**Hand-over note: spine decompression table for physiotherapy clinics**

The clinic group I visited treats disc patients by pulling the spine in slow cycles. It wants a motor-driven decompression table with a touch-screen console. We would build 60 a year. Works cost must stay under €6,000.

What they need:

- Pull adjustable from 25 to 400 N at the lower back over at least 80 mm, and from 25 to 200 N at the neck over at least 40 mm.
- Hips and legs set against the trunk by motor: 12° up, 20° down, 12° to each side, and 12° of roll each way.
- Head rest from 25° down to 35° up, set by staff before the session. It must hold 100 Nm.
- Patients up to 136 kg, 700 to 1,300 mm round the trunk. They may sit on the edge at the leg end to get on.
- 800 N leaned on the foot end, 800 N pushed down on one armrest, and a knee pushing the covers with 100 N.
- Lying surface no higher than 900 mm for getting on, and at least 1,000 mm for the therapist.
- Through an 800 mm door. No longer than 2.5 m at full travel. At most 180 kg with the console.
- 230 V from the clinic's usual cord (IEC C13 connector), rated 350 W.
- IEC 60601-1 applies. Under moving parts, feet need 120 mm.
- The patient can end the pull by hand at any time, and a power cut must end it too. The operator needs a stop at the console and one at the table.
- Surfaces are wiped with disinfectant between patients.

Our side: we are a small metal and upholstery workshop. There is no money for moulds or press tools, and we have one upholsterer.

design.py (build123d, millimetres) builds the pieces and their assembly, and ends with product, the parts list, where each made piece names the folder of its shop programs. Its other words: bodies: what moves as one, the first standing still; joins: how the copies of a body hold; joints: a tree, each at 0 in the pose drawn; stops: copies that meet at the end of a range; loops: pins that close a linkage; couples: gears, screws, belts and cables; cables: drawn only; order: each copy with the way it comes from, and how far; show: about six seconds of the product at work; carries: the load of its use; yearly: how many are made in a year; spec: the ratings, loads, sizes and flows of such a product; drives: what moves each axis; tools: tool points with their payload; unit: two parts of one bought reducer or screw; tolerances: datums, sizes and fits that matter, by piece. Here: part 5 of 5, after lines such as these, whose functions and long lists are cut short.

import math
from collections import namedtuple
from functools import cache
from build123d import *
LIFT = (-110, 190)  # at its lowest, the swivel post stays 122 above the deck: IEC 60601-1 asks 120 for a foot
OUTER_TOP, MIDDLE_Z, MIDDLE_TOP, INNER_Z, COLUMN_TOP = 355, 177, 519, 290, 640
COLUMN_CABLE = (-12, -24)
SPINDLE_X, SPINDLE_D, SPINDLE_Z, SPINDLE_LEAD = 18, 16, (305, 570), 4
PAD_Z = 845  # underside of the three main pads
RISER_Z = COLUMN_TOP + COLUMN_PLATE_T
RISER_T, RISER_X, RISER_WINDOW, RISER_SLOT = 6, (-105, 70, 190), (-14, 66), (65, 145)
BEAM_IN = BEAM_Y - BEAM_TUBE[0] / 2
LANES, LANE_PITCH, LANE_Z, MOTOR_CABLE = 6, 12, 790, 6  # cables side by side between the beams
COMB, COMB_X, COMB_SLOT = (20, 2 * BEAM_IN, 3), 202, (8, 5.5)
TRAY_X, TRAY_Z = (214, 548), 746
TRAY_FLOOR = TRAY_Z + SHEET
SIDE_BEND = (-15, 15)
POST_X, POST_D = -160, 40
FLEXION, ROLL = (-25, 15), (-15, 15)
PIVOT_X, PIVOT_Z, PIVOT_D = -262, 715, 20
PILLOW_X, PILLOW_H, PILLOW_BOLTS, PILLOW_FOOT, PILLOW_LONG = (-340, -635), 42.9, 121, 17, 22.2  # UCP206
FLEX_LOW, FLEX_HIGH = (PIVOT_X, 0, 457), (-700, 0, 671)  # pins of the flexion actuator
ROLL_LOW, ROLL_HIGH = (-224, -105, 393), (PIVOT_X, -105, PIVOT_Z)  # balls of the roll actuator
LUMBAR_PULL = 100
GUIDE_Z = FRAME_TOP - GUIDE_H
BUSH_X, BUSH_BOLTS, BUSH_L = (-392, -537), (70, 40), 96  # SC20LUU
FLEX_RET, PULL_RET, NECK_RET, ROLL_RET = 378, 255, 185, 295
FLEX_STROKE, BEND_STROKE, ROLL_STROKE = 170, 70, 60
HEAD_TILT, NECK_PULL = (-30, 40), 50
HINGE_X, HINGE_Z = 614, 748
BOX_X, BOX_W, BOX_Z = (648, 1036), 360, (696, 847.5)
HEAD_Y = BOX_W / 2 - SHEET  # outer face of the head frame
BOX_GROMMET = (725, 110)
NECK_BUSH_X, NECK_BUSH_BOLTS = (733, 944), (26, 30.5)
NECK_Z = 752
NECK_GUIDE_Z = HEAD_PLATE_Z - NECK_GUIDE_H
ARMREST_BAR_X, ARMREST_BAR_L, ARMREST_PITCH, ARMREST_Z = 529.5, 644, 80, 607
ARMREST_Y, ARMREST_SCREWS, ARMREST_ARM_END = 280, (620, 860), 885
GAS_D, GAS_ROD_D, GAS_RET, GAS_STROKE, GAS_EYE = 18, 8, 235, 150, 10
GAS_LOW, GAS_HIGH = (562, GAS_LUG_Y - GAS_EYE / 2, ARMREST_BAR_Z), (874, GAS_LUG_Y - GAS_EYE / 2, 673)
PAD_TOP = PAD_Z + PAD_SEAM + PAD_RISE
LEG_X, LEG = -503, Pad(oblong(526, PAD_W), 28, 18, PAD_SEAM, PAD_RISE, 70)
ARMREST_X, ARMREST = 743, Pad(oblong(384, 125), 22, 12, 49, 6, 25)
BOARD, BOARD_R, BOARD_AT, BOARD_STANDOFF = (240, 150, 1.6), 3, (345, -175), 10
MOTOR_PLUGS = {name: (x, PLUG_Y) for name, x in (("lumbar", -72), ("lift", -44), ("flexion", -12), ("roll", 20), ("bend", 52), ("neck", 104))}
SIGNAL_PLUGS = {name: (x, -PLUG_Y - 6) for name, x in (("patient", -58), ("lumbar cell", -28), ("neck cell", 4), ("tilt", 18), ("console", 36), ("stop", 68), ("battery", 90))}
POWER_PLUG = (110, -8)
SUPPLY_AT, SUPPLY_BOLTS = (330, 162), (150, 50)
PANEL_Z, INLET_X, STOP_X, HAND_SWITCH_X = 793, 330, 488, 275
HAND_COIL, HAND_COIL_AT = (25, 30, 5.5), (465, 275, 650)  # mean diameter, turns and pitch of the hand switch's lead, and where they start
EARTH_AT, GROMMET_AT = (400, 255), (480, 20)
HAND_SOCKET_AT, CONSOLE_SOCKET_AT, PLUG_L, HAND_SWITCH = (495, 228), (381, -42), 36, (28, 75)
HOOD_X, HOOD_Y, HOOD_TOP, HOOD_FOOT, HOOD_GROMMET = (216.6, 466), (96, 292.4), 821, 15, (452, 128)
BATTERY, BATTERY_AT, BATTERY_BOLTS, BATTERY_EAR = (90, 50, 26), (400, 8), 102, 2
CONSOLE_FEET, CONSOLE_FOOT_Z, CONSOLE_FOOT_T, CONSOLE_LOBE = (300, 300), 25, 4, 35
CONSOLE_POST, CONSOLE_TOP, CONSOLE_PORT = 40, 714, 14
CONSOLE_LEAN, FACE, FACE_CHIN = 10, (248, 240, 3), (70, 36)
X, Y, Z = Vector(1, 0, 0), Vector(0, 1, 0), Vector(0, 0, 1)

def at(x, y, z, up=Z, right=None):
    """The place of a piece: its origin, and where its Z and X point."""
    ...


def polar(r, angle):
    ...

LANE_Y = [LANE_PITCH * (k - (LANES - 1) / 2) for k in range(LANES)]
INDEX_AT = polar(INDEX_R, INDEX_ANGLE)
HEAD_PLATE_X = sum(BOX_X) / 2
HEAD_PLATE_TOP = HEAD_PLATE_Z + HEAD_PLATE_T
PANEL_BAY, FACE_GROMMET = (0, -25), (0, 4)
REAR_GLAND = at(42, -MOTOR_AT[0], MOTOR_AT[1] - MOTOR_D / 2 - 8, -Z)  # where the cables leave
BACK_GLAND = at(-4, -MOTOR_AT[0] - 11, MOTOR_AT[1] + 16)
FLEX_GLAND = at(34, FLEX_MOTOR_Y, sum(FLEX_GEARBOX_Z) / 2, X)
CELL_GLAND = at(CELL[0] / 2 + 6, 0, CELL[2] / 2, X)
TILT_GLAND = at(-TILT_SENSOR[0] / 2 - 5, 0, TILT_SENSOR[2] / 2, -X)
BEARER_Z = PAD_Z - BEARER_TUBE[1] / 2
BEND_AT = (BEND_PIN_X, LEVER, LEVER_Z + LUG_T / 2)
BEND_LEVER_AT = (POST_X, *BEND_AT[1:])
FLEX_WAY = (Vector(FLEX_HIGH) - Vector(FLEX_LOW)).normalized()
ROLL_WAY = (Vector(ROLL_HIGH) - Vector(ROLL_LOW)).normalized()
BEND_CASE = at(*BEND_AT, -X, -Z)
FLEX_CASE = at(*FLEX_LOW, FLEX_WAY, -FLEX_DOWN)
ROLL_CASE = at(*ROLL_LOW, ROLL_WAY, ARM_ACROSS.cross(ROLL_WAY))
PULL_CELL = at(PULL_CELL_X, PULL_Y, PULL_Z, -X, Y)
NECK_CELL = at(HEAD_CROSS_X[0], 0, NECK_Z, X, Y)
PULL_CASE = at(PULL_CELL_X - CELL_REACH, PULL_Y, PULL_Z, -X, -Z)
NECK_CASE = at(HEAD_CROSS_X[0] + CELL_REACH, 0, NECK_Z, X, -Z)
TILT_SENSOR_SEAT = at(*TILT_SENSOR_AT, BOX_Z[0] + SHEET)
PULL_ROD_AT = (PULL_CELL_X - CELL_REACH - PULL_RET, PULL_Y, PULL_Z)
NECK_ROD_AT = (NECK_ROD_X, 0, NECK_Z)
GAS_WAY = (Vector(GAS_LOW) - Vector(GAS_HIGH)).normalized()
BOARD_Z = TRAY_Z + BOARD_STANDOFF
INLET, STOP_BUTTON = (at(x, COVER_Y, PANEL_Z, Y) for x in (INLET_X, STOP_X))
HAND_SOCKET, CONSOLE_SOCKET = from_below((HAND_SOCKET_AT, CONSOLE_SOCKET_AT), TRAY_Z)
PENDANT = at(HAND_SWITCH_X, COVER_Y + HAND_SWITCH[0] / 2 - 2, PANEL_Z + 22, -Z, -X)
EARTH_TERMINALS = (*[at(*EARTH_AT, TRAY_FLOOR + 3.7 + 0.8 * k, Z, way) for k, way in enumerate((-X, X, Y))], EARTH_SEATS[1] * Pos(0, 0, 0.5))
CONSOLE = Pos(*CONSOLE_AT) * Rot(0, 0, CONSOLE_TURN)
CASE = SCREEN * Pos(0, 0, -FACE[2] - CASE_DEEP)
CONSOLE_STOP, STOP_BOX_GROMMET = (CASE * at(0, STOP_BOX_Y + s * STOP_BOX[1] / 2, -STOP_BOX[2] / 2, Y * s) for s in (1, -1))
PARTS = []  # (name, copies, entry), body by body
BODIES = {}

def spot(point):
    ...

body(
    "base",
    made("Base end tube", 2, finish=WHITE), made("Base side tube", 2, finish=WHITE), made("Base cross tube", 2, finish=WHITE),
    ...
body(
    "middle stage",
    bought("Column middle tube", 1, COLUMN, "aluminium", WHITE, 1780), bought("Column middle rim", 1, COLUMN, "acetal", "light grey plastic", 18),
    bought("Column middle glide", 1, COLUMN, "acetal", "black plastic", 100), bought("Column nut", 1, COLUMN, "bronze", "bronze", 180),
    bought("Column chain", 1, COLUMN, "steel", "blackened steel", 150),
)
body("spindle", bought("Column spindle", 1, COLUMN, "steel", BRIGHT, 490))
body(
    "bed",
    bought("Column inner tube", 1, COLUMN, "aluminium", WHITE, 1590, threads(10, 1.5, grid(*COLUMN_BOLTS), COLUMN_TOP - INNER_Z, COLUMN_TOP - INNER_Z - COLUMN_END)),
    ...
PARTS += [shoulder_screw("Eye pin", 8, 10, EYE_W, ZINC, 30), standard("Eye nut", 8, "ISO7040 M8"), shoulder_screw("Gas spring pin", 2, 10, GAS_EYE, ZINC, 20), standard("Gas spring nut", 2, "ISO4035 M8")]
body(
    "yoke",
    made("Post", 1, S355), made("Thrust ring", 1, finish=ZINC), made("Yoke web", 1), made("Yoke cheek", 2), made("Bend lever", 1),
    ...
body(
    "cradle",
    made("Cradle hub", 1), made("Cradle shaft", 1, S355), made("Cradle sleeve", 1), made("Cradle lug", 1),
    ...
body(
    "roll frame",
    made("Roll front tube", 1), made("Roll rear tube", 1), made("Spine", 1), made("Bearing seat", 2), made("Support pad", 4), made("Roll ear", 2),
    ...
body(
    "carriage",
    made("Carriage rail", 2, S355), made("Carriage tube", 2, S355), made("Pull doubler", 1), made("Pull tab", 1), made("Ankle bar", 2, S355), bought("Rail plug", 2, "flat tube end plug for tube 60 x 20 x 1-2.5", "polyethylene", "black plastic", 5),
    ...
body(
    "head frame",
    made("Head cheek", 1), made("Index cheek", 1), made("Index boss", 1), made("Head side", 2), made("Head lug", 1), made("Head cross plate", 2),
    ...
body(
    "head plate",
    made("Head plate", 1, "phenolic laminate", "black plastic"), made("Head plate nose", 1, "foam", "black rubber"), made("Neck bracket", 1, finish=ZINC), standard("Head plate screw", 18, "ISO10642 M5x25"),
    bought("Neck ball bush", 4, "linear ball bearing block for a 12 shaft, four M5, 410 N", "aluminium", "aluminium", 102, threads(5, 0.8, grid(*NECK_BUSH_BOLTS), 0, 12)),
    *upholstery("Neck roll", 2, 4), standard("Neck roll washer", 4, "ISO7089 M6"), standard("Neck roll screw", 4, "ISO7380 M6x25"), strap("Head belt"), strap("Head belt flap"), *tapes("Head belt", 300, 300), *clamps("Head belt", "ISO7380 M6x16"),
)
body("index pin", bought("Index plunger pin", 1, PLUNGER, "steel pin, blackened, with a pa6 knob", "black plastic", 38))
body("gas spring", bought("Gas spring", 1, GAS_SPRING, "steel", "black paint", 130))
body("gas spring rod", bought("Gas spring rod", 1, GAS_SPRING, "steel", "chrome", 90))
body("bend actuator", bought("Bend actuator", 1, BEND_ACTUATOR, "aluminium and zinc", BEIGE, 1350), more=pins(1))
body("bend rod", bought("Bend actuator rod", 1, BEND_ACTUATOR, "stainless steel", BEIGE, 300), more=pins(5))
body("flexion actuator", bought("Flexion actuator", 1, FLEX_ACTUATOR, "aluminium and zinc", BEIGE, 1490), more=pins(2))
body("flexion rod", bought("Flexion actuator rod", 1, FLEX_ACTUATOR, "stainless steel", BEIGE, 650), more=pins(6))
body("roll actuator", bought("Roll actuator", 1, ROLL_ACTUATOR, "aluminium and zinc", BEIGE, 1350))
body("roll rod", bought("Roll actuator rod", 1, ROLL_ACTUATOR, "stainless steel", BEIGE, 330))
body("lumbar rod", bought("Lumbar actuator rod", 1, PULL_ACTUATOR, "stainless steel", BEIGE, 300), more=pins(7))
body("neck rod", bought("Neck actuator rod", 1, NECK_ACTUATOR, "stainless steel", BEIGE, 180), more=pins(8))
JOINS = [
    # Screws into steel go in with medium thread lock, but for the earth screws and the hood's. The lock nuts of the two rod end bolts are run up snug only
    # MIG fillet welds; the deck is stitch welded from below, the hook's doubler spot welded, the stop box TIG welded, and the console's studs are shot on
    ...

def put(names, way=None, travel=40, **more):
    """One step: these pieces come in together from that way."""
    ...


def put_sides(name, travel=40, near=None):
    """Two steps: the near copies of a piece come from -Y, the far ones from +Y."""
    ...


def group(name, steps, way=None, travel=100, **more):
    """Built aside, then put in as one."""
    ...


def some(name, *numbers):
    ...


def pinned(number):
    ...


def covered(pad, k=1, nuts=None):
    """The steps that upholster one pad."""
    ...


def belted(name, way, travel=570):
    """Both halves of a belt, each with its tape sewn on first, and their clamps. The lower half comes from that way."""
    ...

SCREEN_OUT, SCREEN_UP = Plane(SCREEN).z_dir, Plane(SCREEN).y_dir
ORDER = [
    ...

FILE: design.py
    *group("head section", [
        put("Head side-1"), put("Head cross plate", Y), put("Head side-2", Y), put("Head lug", -Y),
        put("Neck shaft support", Z), put(some("Neck support screw", 1, 2, 3, 4), X), put(some("Neck support screw", 5, 6, 7, 8), -X),
        put("Neck load cell", Z, 110), put("Neck cell bolt", -X), *group("neck eye", [put("Neck cell eye"), put("Neck cell nut", -X, 20)], X, 20),
        put(["Neck actuator", "Neck actuator rod"], path=[[30, 0, 0], [0, 0, -130]]), *pinned(4),
        *group("head plate", [
            put("Head plate"), put("Head plate nose", -X), put(["Neck ball bush", "Neck bracket"], -Z), put("Head plate screw", Z),
            *group("near roll", covered("Neck roll", 1, (1, 2)), Z), *group("far roll", covered("Neck roll", 2, (3, 4)), Z), put("Neck roll washer", -Z), put("Neck roll screw", -Z),
            *belted("Head belt", Y, 350), put("Head belt screw", -Z),
        ], Z, 130),
        put("Neck shaft", X, 345), *pinned(8),
        put("Head box lid", -X), put("Head box lid screw", -X, 15), *group("head box", [put("Head box"), put(["Head box grommet", "Tilt sensor"], Z), put("Tilt sensor screw", -Z)], -Z, 270),
        *put_sides("Head box screw"), put("Head box end", X), *put_sides("Head box end screw"),
        *group("near cheek", [put("Head cheek"), put("Hinge bush-1", Y)], -Y),
        *group("far cheek", [put("Index cheek"), put("Index boss", Y), put("Hinge bush-2", -Y)], Y), *put_sides("Cheek screw"),
    ], X),
    *put_sides("Hinge shoulder screw"), put("Hinge lock nut-1", Y, 15), put("Hinge lock nut-2", -Y, 15), *put_sides("Tilt stop screw"), put(["Index plunger body", "Index plunger pin"], Y),
    put(["Gas spring", "Gas spring rod"], -Y), put("Gas spring pin", -Y), put("Gas spring nut", Y, 12),
    *group("console", [
        put("Console foot"), put("Console foot stud", -Z), put(["Console rubber foot", "Console foot grommet"], -Z), put("Console post", Z), put("Console post screw", -Z),
        *group("console head", [put("Console face"), put("Console gusset", -SCREEN_OUT)], Z), put(["Console face screw", "Console face grommet"], Z, 20), put(["Touch panel", "Touch panel glass"], SCREEN_OUT, 50),
        *group("console back", [
            put("Console case"), put("Console stop box", -SCREEN_OUT), put("Console grommet", -SCREEN_UP, 15), put(["Console stop body", "Console stop head"], SCREEN_UP),
            *[put(f"Console stop {part}", path=[spot(SCREEN_UP * -20), spot(SCREEN_OUT * 100)]) for part in ("nut", "contacts")],
        ], -SCREEN_OUT, 45),
        put("Console case screw", -SCREEN_OUT),
    ], Z),
]


def joint(name, kind, on, moves, place, axis, span=None, **more):
    return {"name": name, "type": kind, "on": on, "moves": moves, "at": spot(place), "axis": [round(v, 6) for v in axis], **({"range": list(span)} if span else {}), **more}


def stroke(low, high, ret, length):
    """The travel of an actuator's rod, from where it stands."""
    out = math.dist(low, high) - ret
    return round(-out, 1), round(length - out, 1)


INDEX_PIN = (HINGE_X + INDEX_AT[0], HEAD_Y, HINGE_Z + INDEX_AT[1])
# Each axis has its whole range by itself. The controller keeps side bend and upward flexion to 15 degrees together, at any roll, so that leg pad and pelvis pad stay 25 apart;
# at 18 degrees a comparator on their two potentiometers drops the motor rail.
JOINTS = [
    joint("lift", "slide", "base", "bed", (0, 0, COLUMN_TOP), Z, LIFT),
    joint("middle stage", "slide", "base", "middle stage", (0, 0, MIDDLE_Z), Z, [end / 2 for end in LIFT]),
    joint("spindle", "hinge", "bed", "spindle", (SPINDLE_X, 0, SPINDLE_Z[1]), Z),
    joint("side bend", "hinge", "bed", "yoke", (POST_X, 0, PIVOT_Z), Z, SIDE_BEND),
    joint("flexion", "hinge", "yoke", "cradle", (PIVOT_X, 0, PIVOT_Z), Y, FLEXION),
    joint("roll", "hinge", "cradle", "roll frame", (sum(PILLOW_X) / 2, 0, PIVOT_Z), X, ROLL),
    joint("lumbar pull", "slide", "roll frame", "carriage", (sum(BUSH_X) / 2, 0, GUIDE_Z), -X, (0, LUMBAR_PULL)),
    joint("head tilt", "hinge", "bed", "head frame", (HINGE_X, 0, HINGE_Z), -Y, HEAD_TILT, after={"index pin": 8}, holds_by=["Index plunger pin-1", "Index plate-1"]),  # it locks at the five INDEX_STEPS
    joint("index pin", "slide", "head frame", "index pin", INDEX_PIN, Y, (0, 8)),
    joint("gas spring swing", "hinge", "head frame", "gas spring", GAS_HIGH, -Y, (-12, 6)),
    joint("gas spring stroke", "slide", "gas spring", "gas spring rod", GAS_HIGH, GAS_WAY, stroke(GAS_HIGH, GAS_LOW, GAS_RET, GAS_STROKE)),
    joint("neck pull", "slide", "head frame", "head plate", (sum(NECK_BUSH_X) / 2, 0, NECK_GUIDE_Z), X, (0, NECK_PULL)),
    joint("bend actuator swing", "hinge", "bed", "bend actuator", BEND_AT, Z, (-3, 3)),
    joint("bend actuator stroke", "slide", "bend actuator", "bend rod", BEND_AT, -X, stroke(BEND_AT, BEND_LEVER_AT, PULL_RET, BEND_STROKE)),
    joint("flexion actuator swing", "hinge", "yoke", "flexion actuator", FLEX_LOW, Y, (-25, 15)),
    joint("flexion actuator stroke", "slide", "flexion actuator", "flexion rod", FLEX_LOW, FLEX_WAY, stroke(FLEX_LOW, FLEX_HIGH, FLEX_RET, FLEX_STROKE)),
    joint("roll actuator swing", "ball", "yoke", "roll actuator", ROLL_LOW, ROLL_WAY, (-5, 5)),
    joint("roll actuator stroke", "slide", "roll actuator", "roll rod", ROLL_LOW, ROLL_WAY, stroke(ROLL_LOW, ROLL_HIGH, ROLL_RET, ROLL_STROKE)),
    joint("lumbar actuator stroke", "slide", "roll frame", "lumbar rod", PULL_ROD_AT, -X, (0, LUMBAR_PULL)),
    joint("neck actuator stroke", "slide", "head frame", "neck rod", NECK_ROD_AT, X, (0, NECK_PULL)),
]


def cable(d, finish, *legs):
    """Legs are (body, point, direction); a body's name holds until the next is given."""
    through, on = [], None
    for *name, point, way in legs:
        on = name[0] if name else on
        through.append([on, spot(point), spot(Vector(way).normalized())])
    return {"d": d, "finish": finish, "through": through}


def into(on, gland):
    """The last leg of a cable, which ends in that gland."""
    return on, gland.position, -Plane(gland).z_dir


OVER_Z, CABLE_BEND = BEARER_Z, 22
PLUGS = {name: (BOARD_AT[0] + x, BOARD_AT[1] + y) for name, (x, y) in {**MOTOR_PLUGS, **SIGNAL_PLUGS}.items()}


def over_beam(plug, to_y):
    """From a plug of the board up and over the near beam."""
    x, y = PLUGS[plug]
    return ("bed", (x, y, BOARD_Z + BOARD[2]), Z), ((x, y, OVER_Z - CABLE_BEND), Z), ((x, y + CABLE_BEND, OVER_Z), Y), ((x, to_y, OVER_Z), Y)

def lane(plug, k):
    """On between the beams, toward the foot end, out of the tray and over the comb."""
    x, y = PLUGS[plug][0], LANE_Y[k]
    return *over_beam(plug, y - CABLE_BEND), ((x, y, OVER_Z - CABLE_BEND), -Z), ((x - CABLE_BEND, y, LANE_Z), -X), ((COMB_X - COMB[0] / 2, y, LANE_Z), -X)


def through_riser(plug, k, s=1):
    """On through the window of the far riser, or of the near one."""
    x, z = RISER_WINDOW[0] + LANE_Y[k], RISER_Z + RISER_WINDOW[1] - 20 + 10 * k
    return *lane(plug, k), ((x + 40, LANE_Y[k], z + 5), -X), ((x, s * BEAM_IN, z), Y * s), ((-90, s * (75 + 8 * k), z), -X)


def to_head(k, *legs):
    """Down between the beams, through the tray's floor, and in a loop round the head hinge; k beside the middle of both grommets."""
    (x, y), (box_x, box_y) = GROMMET_AT, BOX_GROMMET
    return (*legs, ((x + k, y, 780), -Z), ((x + k, y, TRAY_Z - 5), -Z), ((x + 8 + k, 70, 695), (0.4, 1, -0.3)),
            ((HINGE_X, 120 + k, 645), X), ("head frame", (box_x, box_y + k, BOX_Z[0]), Z), ((box_x, box_y + k, BOX_Z[0] + 8), Z))


def down_to(plug, y, z):
    """Over the near beam, and down between the two."""
    x = PLUGS[plug][0]
    return *over_beam(plug, y - 18), ((x, y, OVER_Z - 18), -Z), ((x, y, z), -Z)


def supply_terminal(k):
    """1 to 3: plus; 4 to 6: minus; 7: earth; 8: neutral; 9: live."""
    return (SUPPLY_AT[0] + 102, SUPPLY_AT[1] - 59.5 + 9.5 * k, TRAY_FLOOR + 18.5), -X


def supply_wire(k, s, finish):
    """From the board over both beams, and through the hood's grommet."""
    (x, y), (hood_x, hood_y), (end, way) = (BOARD_AT[0] + POWER_PLUG[0], BOARD_AT[1] + POWER_PLUG[1] - 3.6 * s), HOOD_GROMMET, supply_terminal(k)
    return cable(3.4, finish, ("bed", (x, y, BOARD_Z + BOARD[2]), Z), ((x, y, 800), Z), ((461 - 2 * s, -140, OVER_Z + 3), Y), ((461 - 2 * s, 0, OVER_Z + 3), Y), ((hood_x + 2 * s, hood_y - 18, OVER_Z + 3), Y),
                 ((hood_x + 2 * s, hood_y - 2, HOOD_TOP), -Z), ((hood_x + 2 * s, end[1], end[2] + 13), -Z), ((end[0] + 6, *end[1:]), way), (end, way))


def mains_wire(k, s, finish):
    x, y, z = INLET_X - 4 * s, 232 + 3 * s, PANEL_Z - 14 + 5 * s
    return cable(2.8, finish, ("bed", (INLET * Pos(4 * s, 14, -30)).position, -Y), ((x + 30, y, z), X), ((435, y - 5, z - 8), X), ((458 - 4 * s, 205, 768), -Y), supply_terminal(k))


def coil():
    """The turns of the hand switch's lead, toward the foot end."""
    (d, turns, pitch), (x, y, z) = HAND_COIL, HAND_COIL_AT
    quarters = [(k / 4, *polar(d / 2, 180 + 90 * k)) for k in range(4 * turns + 3)]
    return [((x - turn * pitch, y + dy, z + dz), (-pitch / math.tau, -dz, dy)) for turn, dy, dz in quarters]


def console_way(*legs):
    return [("base", (CONSOLE * Pos(*point)).position, (CONSOLE * Pos(*way)).position - CONSOLE.position) for point, way in legs]


# Electrics.
# 230 V, 2 A, all under the hood: switched inlet with a T4 A fuse -> supply (brown, blue, 1 mm2). Earth: inlet -> stud in the tray -> supply, and -> centre frame (1.5 mm2); tray -> serrated washers -> hood screws and nuts -> hood.
# 24 V, 14.6 A: supply -> J1 (2.5 mm2), fuse F1 -> relays K1 and K2 in series -> motor rail. K1 closes first and fills the rail through 220 ohms; the controller reads both sides of K2, and so finds a welded contact at each start.
# 5 V, 0.4 A: converter U1 on the board, for the controller, the trips, the potentiometers, the load cells and the tilt sensor.
# 19.2 V, 4 A: the battery, trickle charged and fused, J14. Relay K12 keeps it on logic and release for at least 40 s after the mains fails, and then cuts it off.
# Before each pull the controller loads it with 1 A for 7 ms, behind its fuse and K12, and asks for 19 V: with an open pack, fuse or plug the charger alone gives 5.6 V.
# Stop: two loops run through the button in the tray (J13) and the one on the console (J12). A holds K1 and K11, B holds K2, the two release relays and the gates of the release.
# So either button, or a broken lead, cuts all six motors from supply and battery alike, and nothing moves until the operator starts again. The belts peel open by hand.
# Release: the patient's hand switch (J8, in K1's coil), a trip and a mains failure clear a latch, which drops K1, K2 and the release relays, but not K11. Each pull motor then lies on K11, which supply and battery
# both feed, through a fuse and a MOSFET of its own. A comparator runs it toward home only while its cell reads a pull, down to 15 N at the spine and 4 N at the neck; so it pushes on nothing, and needs no firmware.
# Trips, by comparators: a pull of 550 N at the spine or 260 N at the neck, a push of 160 N or 65 N on the way home, each pull motor's current, and the pads' pinch angle.
# The weight on a tilted slide is taken off each cell's signal first, by the flexion potentiometer and by the tilt sensor in the head box (J11): it leaves 62 N at the spine and 13 N at the neck, for the lightest and the heaviest patient.
# Each motor has one five-core cable: two cores of 1 mm2 (0.75 for the Micro-Fit plugs of lumbar pull, side bend and neck pull), and 5 V, ground and wiper of its potentiometer, which knows its place after a power cut. Its limit switches lie in the motor's lead; worms and screws lock, so there is no brake output.
# Each has its own fuse, is reversed by a relay and pulsed by a MOSFET with a shunt. J2 to J7: lumbar pull, lift, flexion, roll, side bend, neck pull; 12.7 A if all run at once under the heaviest patient.
# Load cells: an HX711 each, J9 and J10; the pulls are set from 22 to 445 N and 22 to 222 N.
# Console: eight cores from J12 and the GX16 socket: 24 V through a fuse, ground, RS-485 and both stop loops. The cable is drawn up the post with bare ends, to the screw terminals of panel and button.
# No two plugs of the board are alike. The mains cord plugs in on the far side, where the hand switch hangs on a coiled lead that reaches either hand in both places
LEAD, EARTH_LEAD = "#8d8d88 rubber", "green rubber"
CABLES = [
    cable(MOTOR_CABLE, LEAD, *lane("lift", 0), ((40, -30, LANE_Z), -X), ((*COLUMN_CABLE, 730), -Z), ((*COLUMN_CABLE, SPINDLE_Z[1] + 46), -Z)),
    cable(MOTOR_CABLE, LEAD, *through_riser("flexion", 1), ((-165, 106, 685), (-1, 0, -1)), ((-215, 95, 610), (-1, -0.3, -0.6)), ("yoke", (-280, 56, 590), (-1, -0.5, -0.6)), into("flexion actuator", FLEX_CASE * FLEX_GLAND)),
    cable(MOTOR_CABLE, LEAD, *through_riser("roll", 2, -1), ((-165, -104, 705), (-1, 0, -0.2)), ((-232, -66, 668), (-1, 0.3, -0.5)), ("roll actuator", (ROLL_CASE * Pos(-8, -36, 200)).position, -ROLL_WAY), into("roll actuator", ROLL_CASE * BACK_GLAND)),
    cable(4, LEAD, *through_riser("lumbar cell", 3), ((-205, 125, 655), -X), ("roll frame", (-305, 128, 745), Z), into("roll frame", PULL_CELL * CELL_GLAND)),
    cable(MOTOR_CABLE, LEAD, *through_riser("lumbar", 4), ((-205, 138, 665), -X), ("roll frame", (-320, 112, 745), (-2, -0.5, 1)), into("roll frame", PULL_CASE * REAR_GLAND)),
    cable(MOTOR_CABLE, LEAD, *lane("bend", 5), ((165, 30, 755), -Z), ((165, 62, 718), Y), ((165, 115, 718), Y), into("bend actuator", BEND_CASE * REAR_GLAND)),
    cable(5, LEAD, *to_head(-4.5, *over_beam("neck", -50)), ((735, 70, 722), -Y), ((745, 15, 712), (0.3, -1, 0)), into("head frame", NECK_CASE * REAR_GLAND)),
    cable(4, LEAD, *to_head(1, *over_beam("neck cell", -50), ((375, -22, 815), X), ((450, -18, 812), X)), ((BOX_GROMMET[0], 85, NECK_Z), -Y), into("head frame", NECK_CELL * CELL_GLAND)),
    cable(3, LEAD, *to_head(5.5, *over_beam("tilt", -200)[:3], ((357, -160, OVER_Z), Y), ((357, -50, OVER_Z), Y), ((380, -28, 815), X), ((455, -24, 812), X)), ((740, 114, 716), X), into("head frame", TILT_SENSOR_SEAT * TILT_GLAND)),
    cable(4, LEAD, *over_beam("stop", 140), ((STOP_X - 5, 200, OVER_Z - 3), (0.3, 1, -0.4)), ((STOP_X - 5, 242, PANEL_Z + 14), Y), into("bed", STOP_BUTTON * at(-5, -14, -45, -Z))),
    cable(4, LEAD, *over_beam("patient", 160), ((400, 215, OVER_Z), X), ((HAND_SOCKET_AT[0] - 22, HAND_SOCKET_AT[1], OVER_Z), X), ((*HAND_SOCKET_AT, OVER_Z - 22), -Z), into("bed", HAND_SOCKET * at(0, 0, -13, -Z))),
    cable(3.5, LEAD, ("bed", (*HAND_SOCKET_AT, TRAY_Z - PLUG_L), -Z), *coil(), into("bed", PENDANT * at(0, 0, HAND_SWITCH[1], Z))),
    cable(4, LEAD, *down_to("battery", BATTERY_AT[1], TRAY_FLOOR + BATTERY[2])),
    cable(5, LEAD, *down_to("console", CONSOLE_SOCKET_AT[1], TRAY_Z + 13)),
    cable(5.5, "white rubber", ("bed", (*CONSOLE_SOCKET_AT, TRAY_Z - PLUG_L), -Z), ((392, -42, 615), (0.2, 0, -1)), ((426, -20, 488), (0.25, 0.4, -1)), ((481, 160, 198), (0.25, 0.7, -1)),
          ("base", (518, 250, 92), (1, 0, -0.5)), ((574, 200, 55), (1, -1, -0.6)), ((704, 72, 3), (1, -0.45, 0)), ((889, 55, 3), (1, -0.15, 0)), ((1060, 20, 3), X),
          *console_way(((-150, -30, 3), (1, 0.4, 0)), ((-22, 0, 3), X), ((0, 0, CONSOLE_FOOT_Z), Z), ((*FACE_GROMMET, CONSOLE_TOP + FACE[2]), Z), ((0, 42, 762), (0, 1, 0.8))),
          ("base", STOP_BOX_GROMMET.position, SCREEN_UP), into("base", CASE * at(*PANEL_BAY, 16, -Z))),
    cable(4, LEAD, ("base", (CASE * Pos(PANEL_BAY[0] + 8, PANEL_BAY[1], 16)).position, -SCREEN_OUT), ((CASE * Pos(PANEL_BAY[0] + 8, PANEL_BAY[1], -20)).position, -SCREEN_OUT),
          into("base", CONSOLE_STOP * at(5, 14, -45, -Z))),  # its sheath ends in the panel's bay, and the four cores of the stop loops run on in a sleeve
    supply_wire(1, -1, "red rubber"), supply_wire(4, 1, "black rubber"), mains_wire(9, 1, "brown rubber"), mains_wire(8, -1, "blue rubber"),
    cable(3, EARTH_LEAD, ("bed", (INLET * Pos(0, -11.5, -30)).position, -Y), ((INLET_X + 8, 246, 790), (0.3, 0, -1)), into("bed", EARTH_TERMINALS[0] * at(16, 0, 2.5, X))),
    cable(3, EARTH_LEAD, ("bed", (EARTH_TERMINALS[1] * Pos(16, 0, 2.5)).position, X), ((458, 215, 756), -Y), supply_terminal(7)),
    cable(3, EARTH_LEAD, ("bed", (EARTH_TERMINALS[2] * Pos(16, 0, 2.5)).position, Y), ((400, 286, 775), Z), ((425, 268, 806), (1, -1, 0.2)), ((HOOD_GROMMET[0], 150, 803), -Y),
          ((HOOD_GROMMET[0], HOOD_GROMMET[1] + 3, HOOD_TOP), Z), ((468, 122, OVER_Z + 2), (1, -0.7, 0)), ((495, 45, OVER_Z), -Y), into("bed", EARTH_TERMINALS[3] * at(16, 0, 2.5, X))),
]

product = {
    "name": "Robotic spine decompression table",
    "yearly": 60,
    "pieces": {name: entry for name, count, entry in PARTS},
    "bodies": BODIES,
    "joins": JOINS,
    "joints": JOINTS,
    "stops": [
        {"joint": "head tilt", "at": HEAD_TILT[0], "between": ["Tilt stop screw-1", "Hinge plate-1"]},
        {"joint": "head tilt", "at": HEAD_TILT[1], "between": ["Tilt stop screw-2", "Hinge plate-1"]},
    ],
    "loops": [
        {"between": ["bend rod", "yoke"], "at": list(BEND_LEVER_AT), "axis": [0, 0, 1]},
        {"between": ["flexion rod", "cradle"], "at": list(FLEX_HIGH), "axis": [0, 1, 0]},
        {"between": ["roll rod", "roll frame"], "type": "ball", "at": list(ROLL_HIGH), "axis": [0, 1, 0]},
        {"between": ["lumbar rod", "carriage"], "at": list(PULL_ROD_AT), "axis": [0, 1, 0]},
        {"between": ["neck rod", "head plate"], "at": list(NECK_ROD_AT), "axis": [0, 1, 0]},
        {"between": ["gas spring rod", "bed"], "at": list(GAS_LOW), "axis": [0, 1, 0]},
    ],
    "couples": [
        {"follows": "middle stage", "drive": "lift", "ratio": 0.5, "between": ["Column chain-1", "Column upper rod-1"], "unit": True},
        {"follows": "spindle", "drive": "lift", "ratio": 360 / SPINDLE_LEAD / 2, "between": ["Column spindle-1", "Column nut-1"], "unit": True},
    ],
    "drives": [
        {"joint": "lift", "by": ["Column motor-1", "Column spindle-1"], "rated": 4000, "peak": 4000, "speed": 13, "brake": True},  # the wrap spring on its worm wheel
        {"joint": "side bend", "by": ["Bend actuator-1", "Bend actuator rod-1"], "rated": 185, "peak": 195, "speed": 2.6},
        {"joint": "flexion", "by": ["Flexion actuator-1", "Flexion actuator rod-1"], "rated": 1200, "peak": 1390, "speed": 1.2},
        {"joint": "roll", "by": ["Roll actuator-1", "Roll actuator rod-1"], "rated": 600, "peak": 624, "speed": 1.4},
        {"joint": "lumbar pull", "by": ["Lumbar actuator-1", "Lumbar actuator rod-1"], "rated": 1500, "peak": 1500, "speed": 6},
        {"joint": "neck pull", "by": ["Neck actuator-1", "Neck actuator rod-1"], "rated": 500, "peak": 500, "speed": 5},
    ],
    "tools": [  # a patient of 136 kg: legs and hips, trunk, head
        {"on": "Leg board-1", "at": [LEG_X, 0, PAD_TOP], "payload_kg": 50},
        {"on": "Chest board-1", "at": [200, 0, PAD_TOP], "payload_kg": 78},
        {"on": "Head plate-1", "at": [HEAD_PLATE_X, 0, HEAD_PLATE_TOP + 60], "payload_kg": 8},
    ],
    "carries": [{"on": ["Pelvis board-1", "Chest board-1"], "newtons": 1790}, {"on": ["Leg board-1"], "newtons": 490}, {"on": ["Head plate-1"], "newtons": 80}],
    "tolerances": {"together": [["Top plate", "Nose seat"]]},
    "cables": CABLES,
    "order": ORDER,
    "show": [
        {"move": {"lift": LIFT[0], "index pin": 8}, "seconds": 1},
        {"move": {"lift": 60, "flexion": -18, "head tilt": 20}, "seconds": 1.2},
        {"move": {"index pin": 0}, "seconds": 0.2},
        {"move": {"lumbar pull": 100, "neck pull": 50}, "seconds": 1},
        {"move": {"side bend": 14, "roll": 12}, "seconds": 1},
        {"move": {"side bend": -14, "roll": -12}, "seconds": 1.2},
        {"move": {"lift": 0, "side bend": 0, "roll": 0, "flexion": 0, "lumbar pull": 0, "neck pull": 0}, "seconds": 1},
    ],
    "spec": {
        "grams": 137000,
        "volts": 230,
        "watts": 350,
        "loads": [
            {"on": "Leg board-1", "newtons": 1334, "way": [0, 0, -1], "at": [LEG_X, -250, PAD_Z + LEG.board]},  # the heaviest patient sits on its edge to get on
            {"on": "Ankle board-1", "newtons": 800, "way": [0, 0, -1]},  # someone leans on the foot end
            {"on": "Armrest board-1", "newtons": 800, "way": [0, 0, -1], "at": [ARMREST_SCREWS[1], -ARMREST_Y, ARMREST_Z + ARMREST.board]},  # a patient pushes up on one arm
            {"joint": "head tilt", "newton_metres": 100},
        ],
    },
}
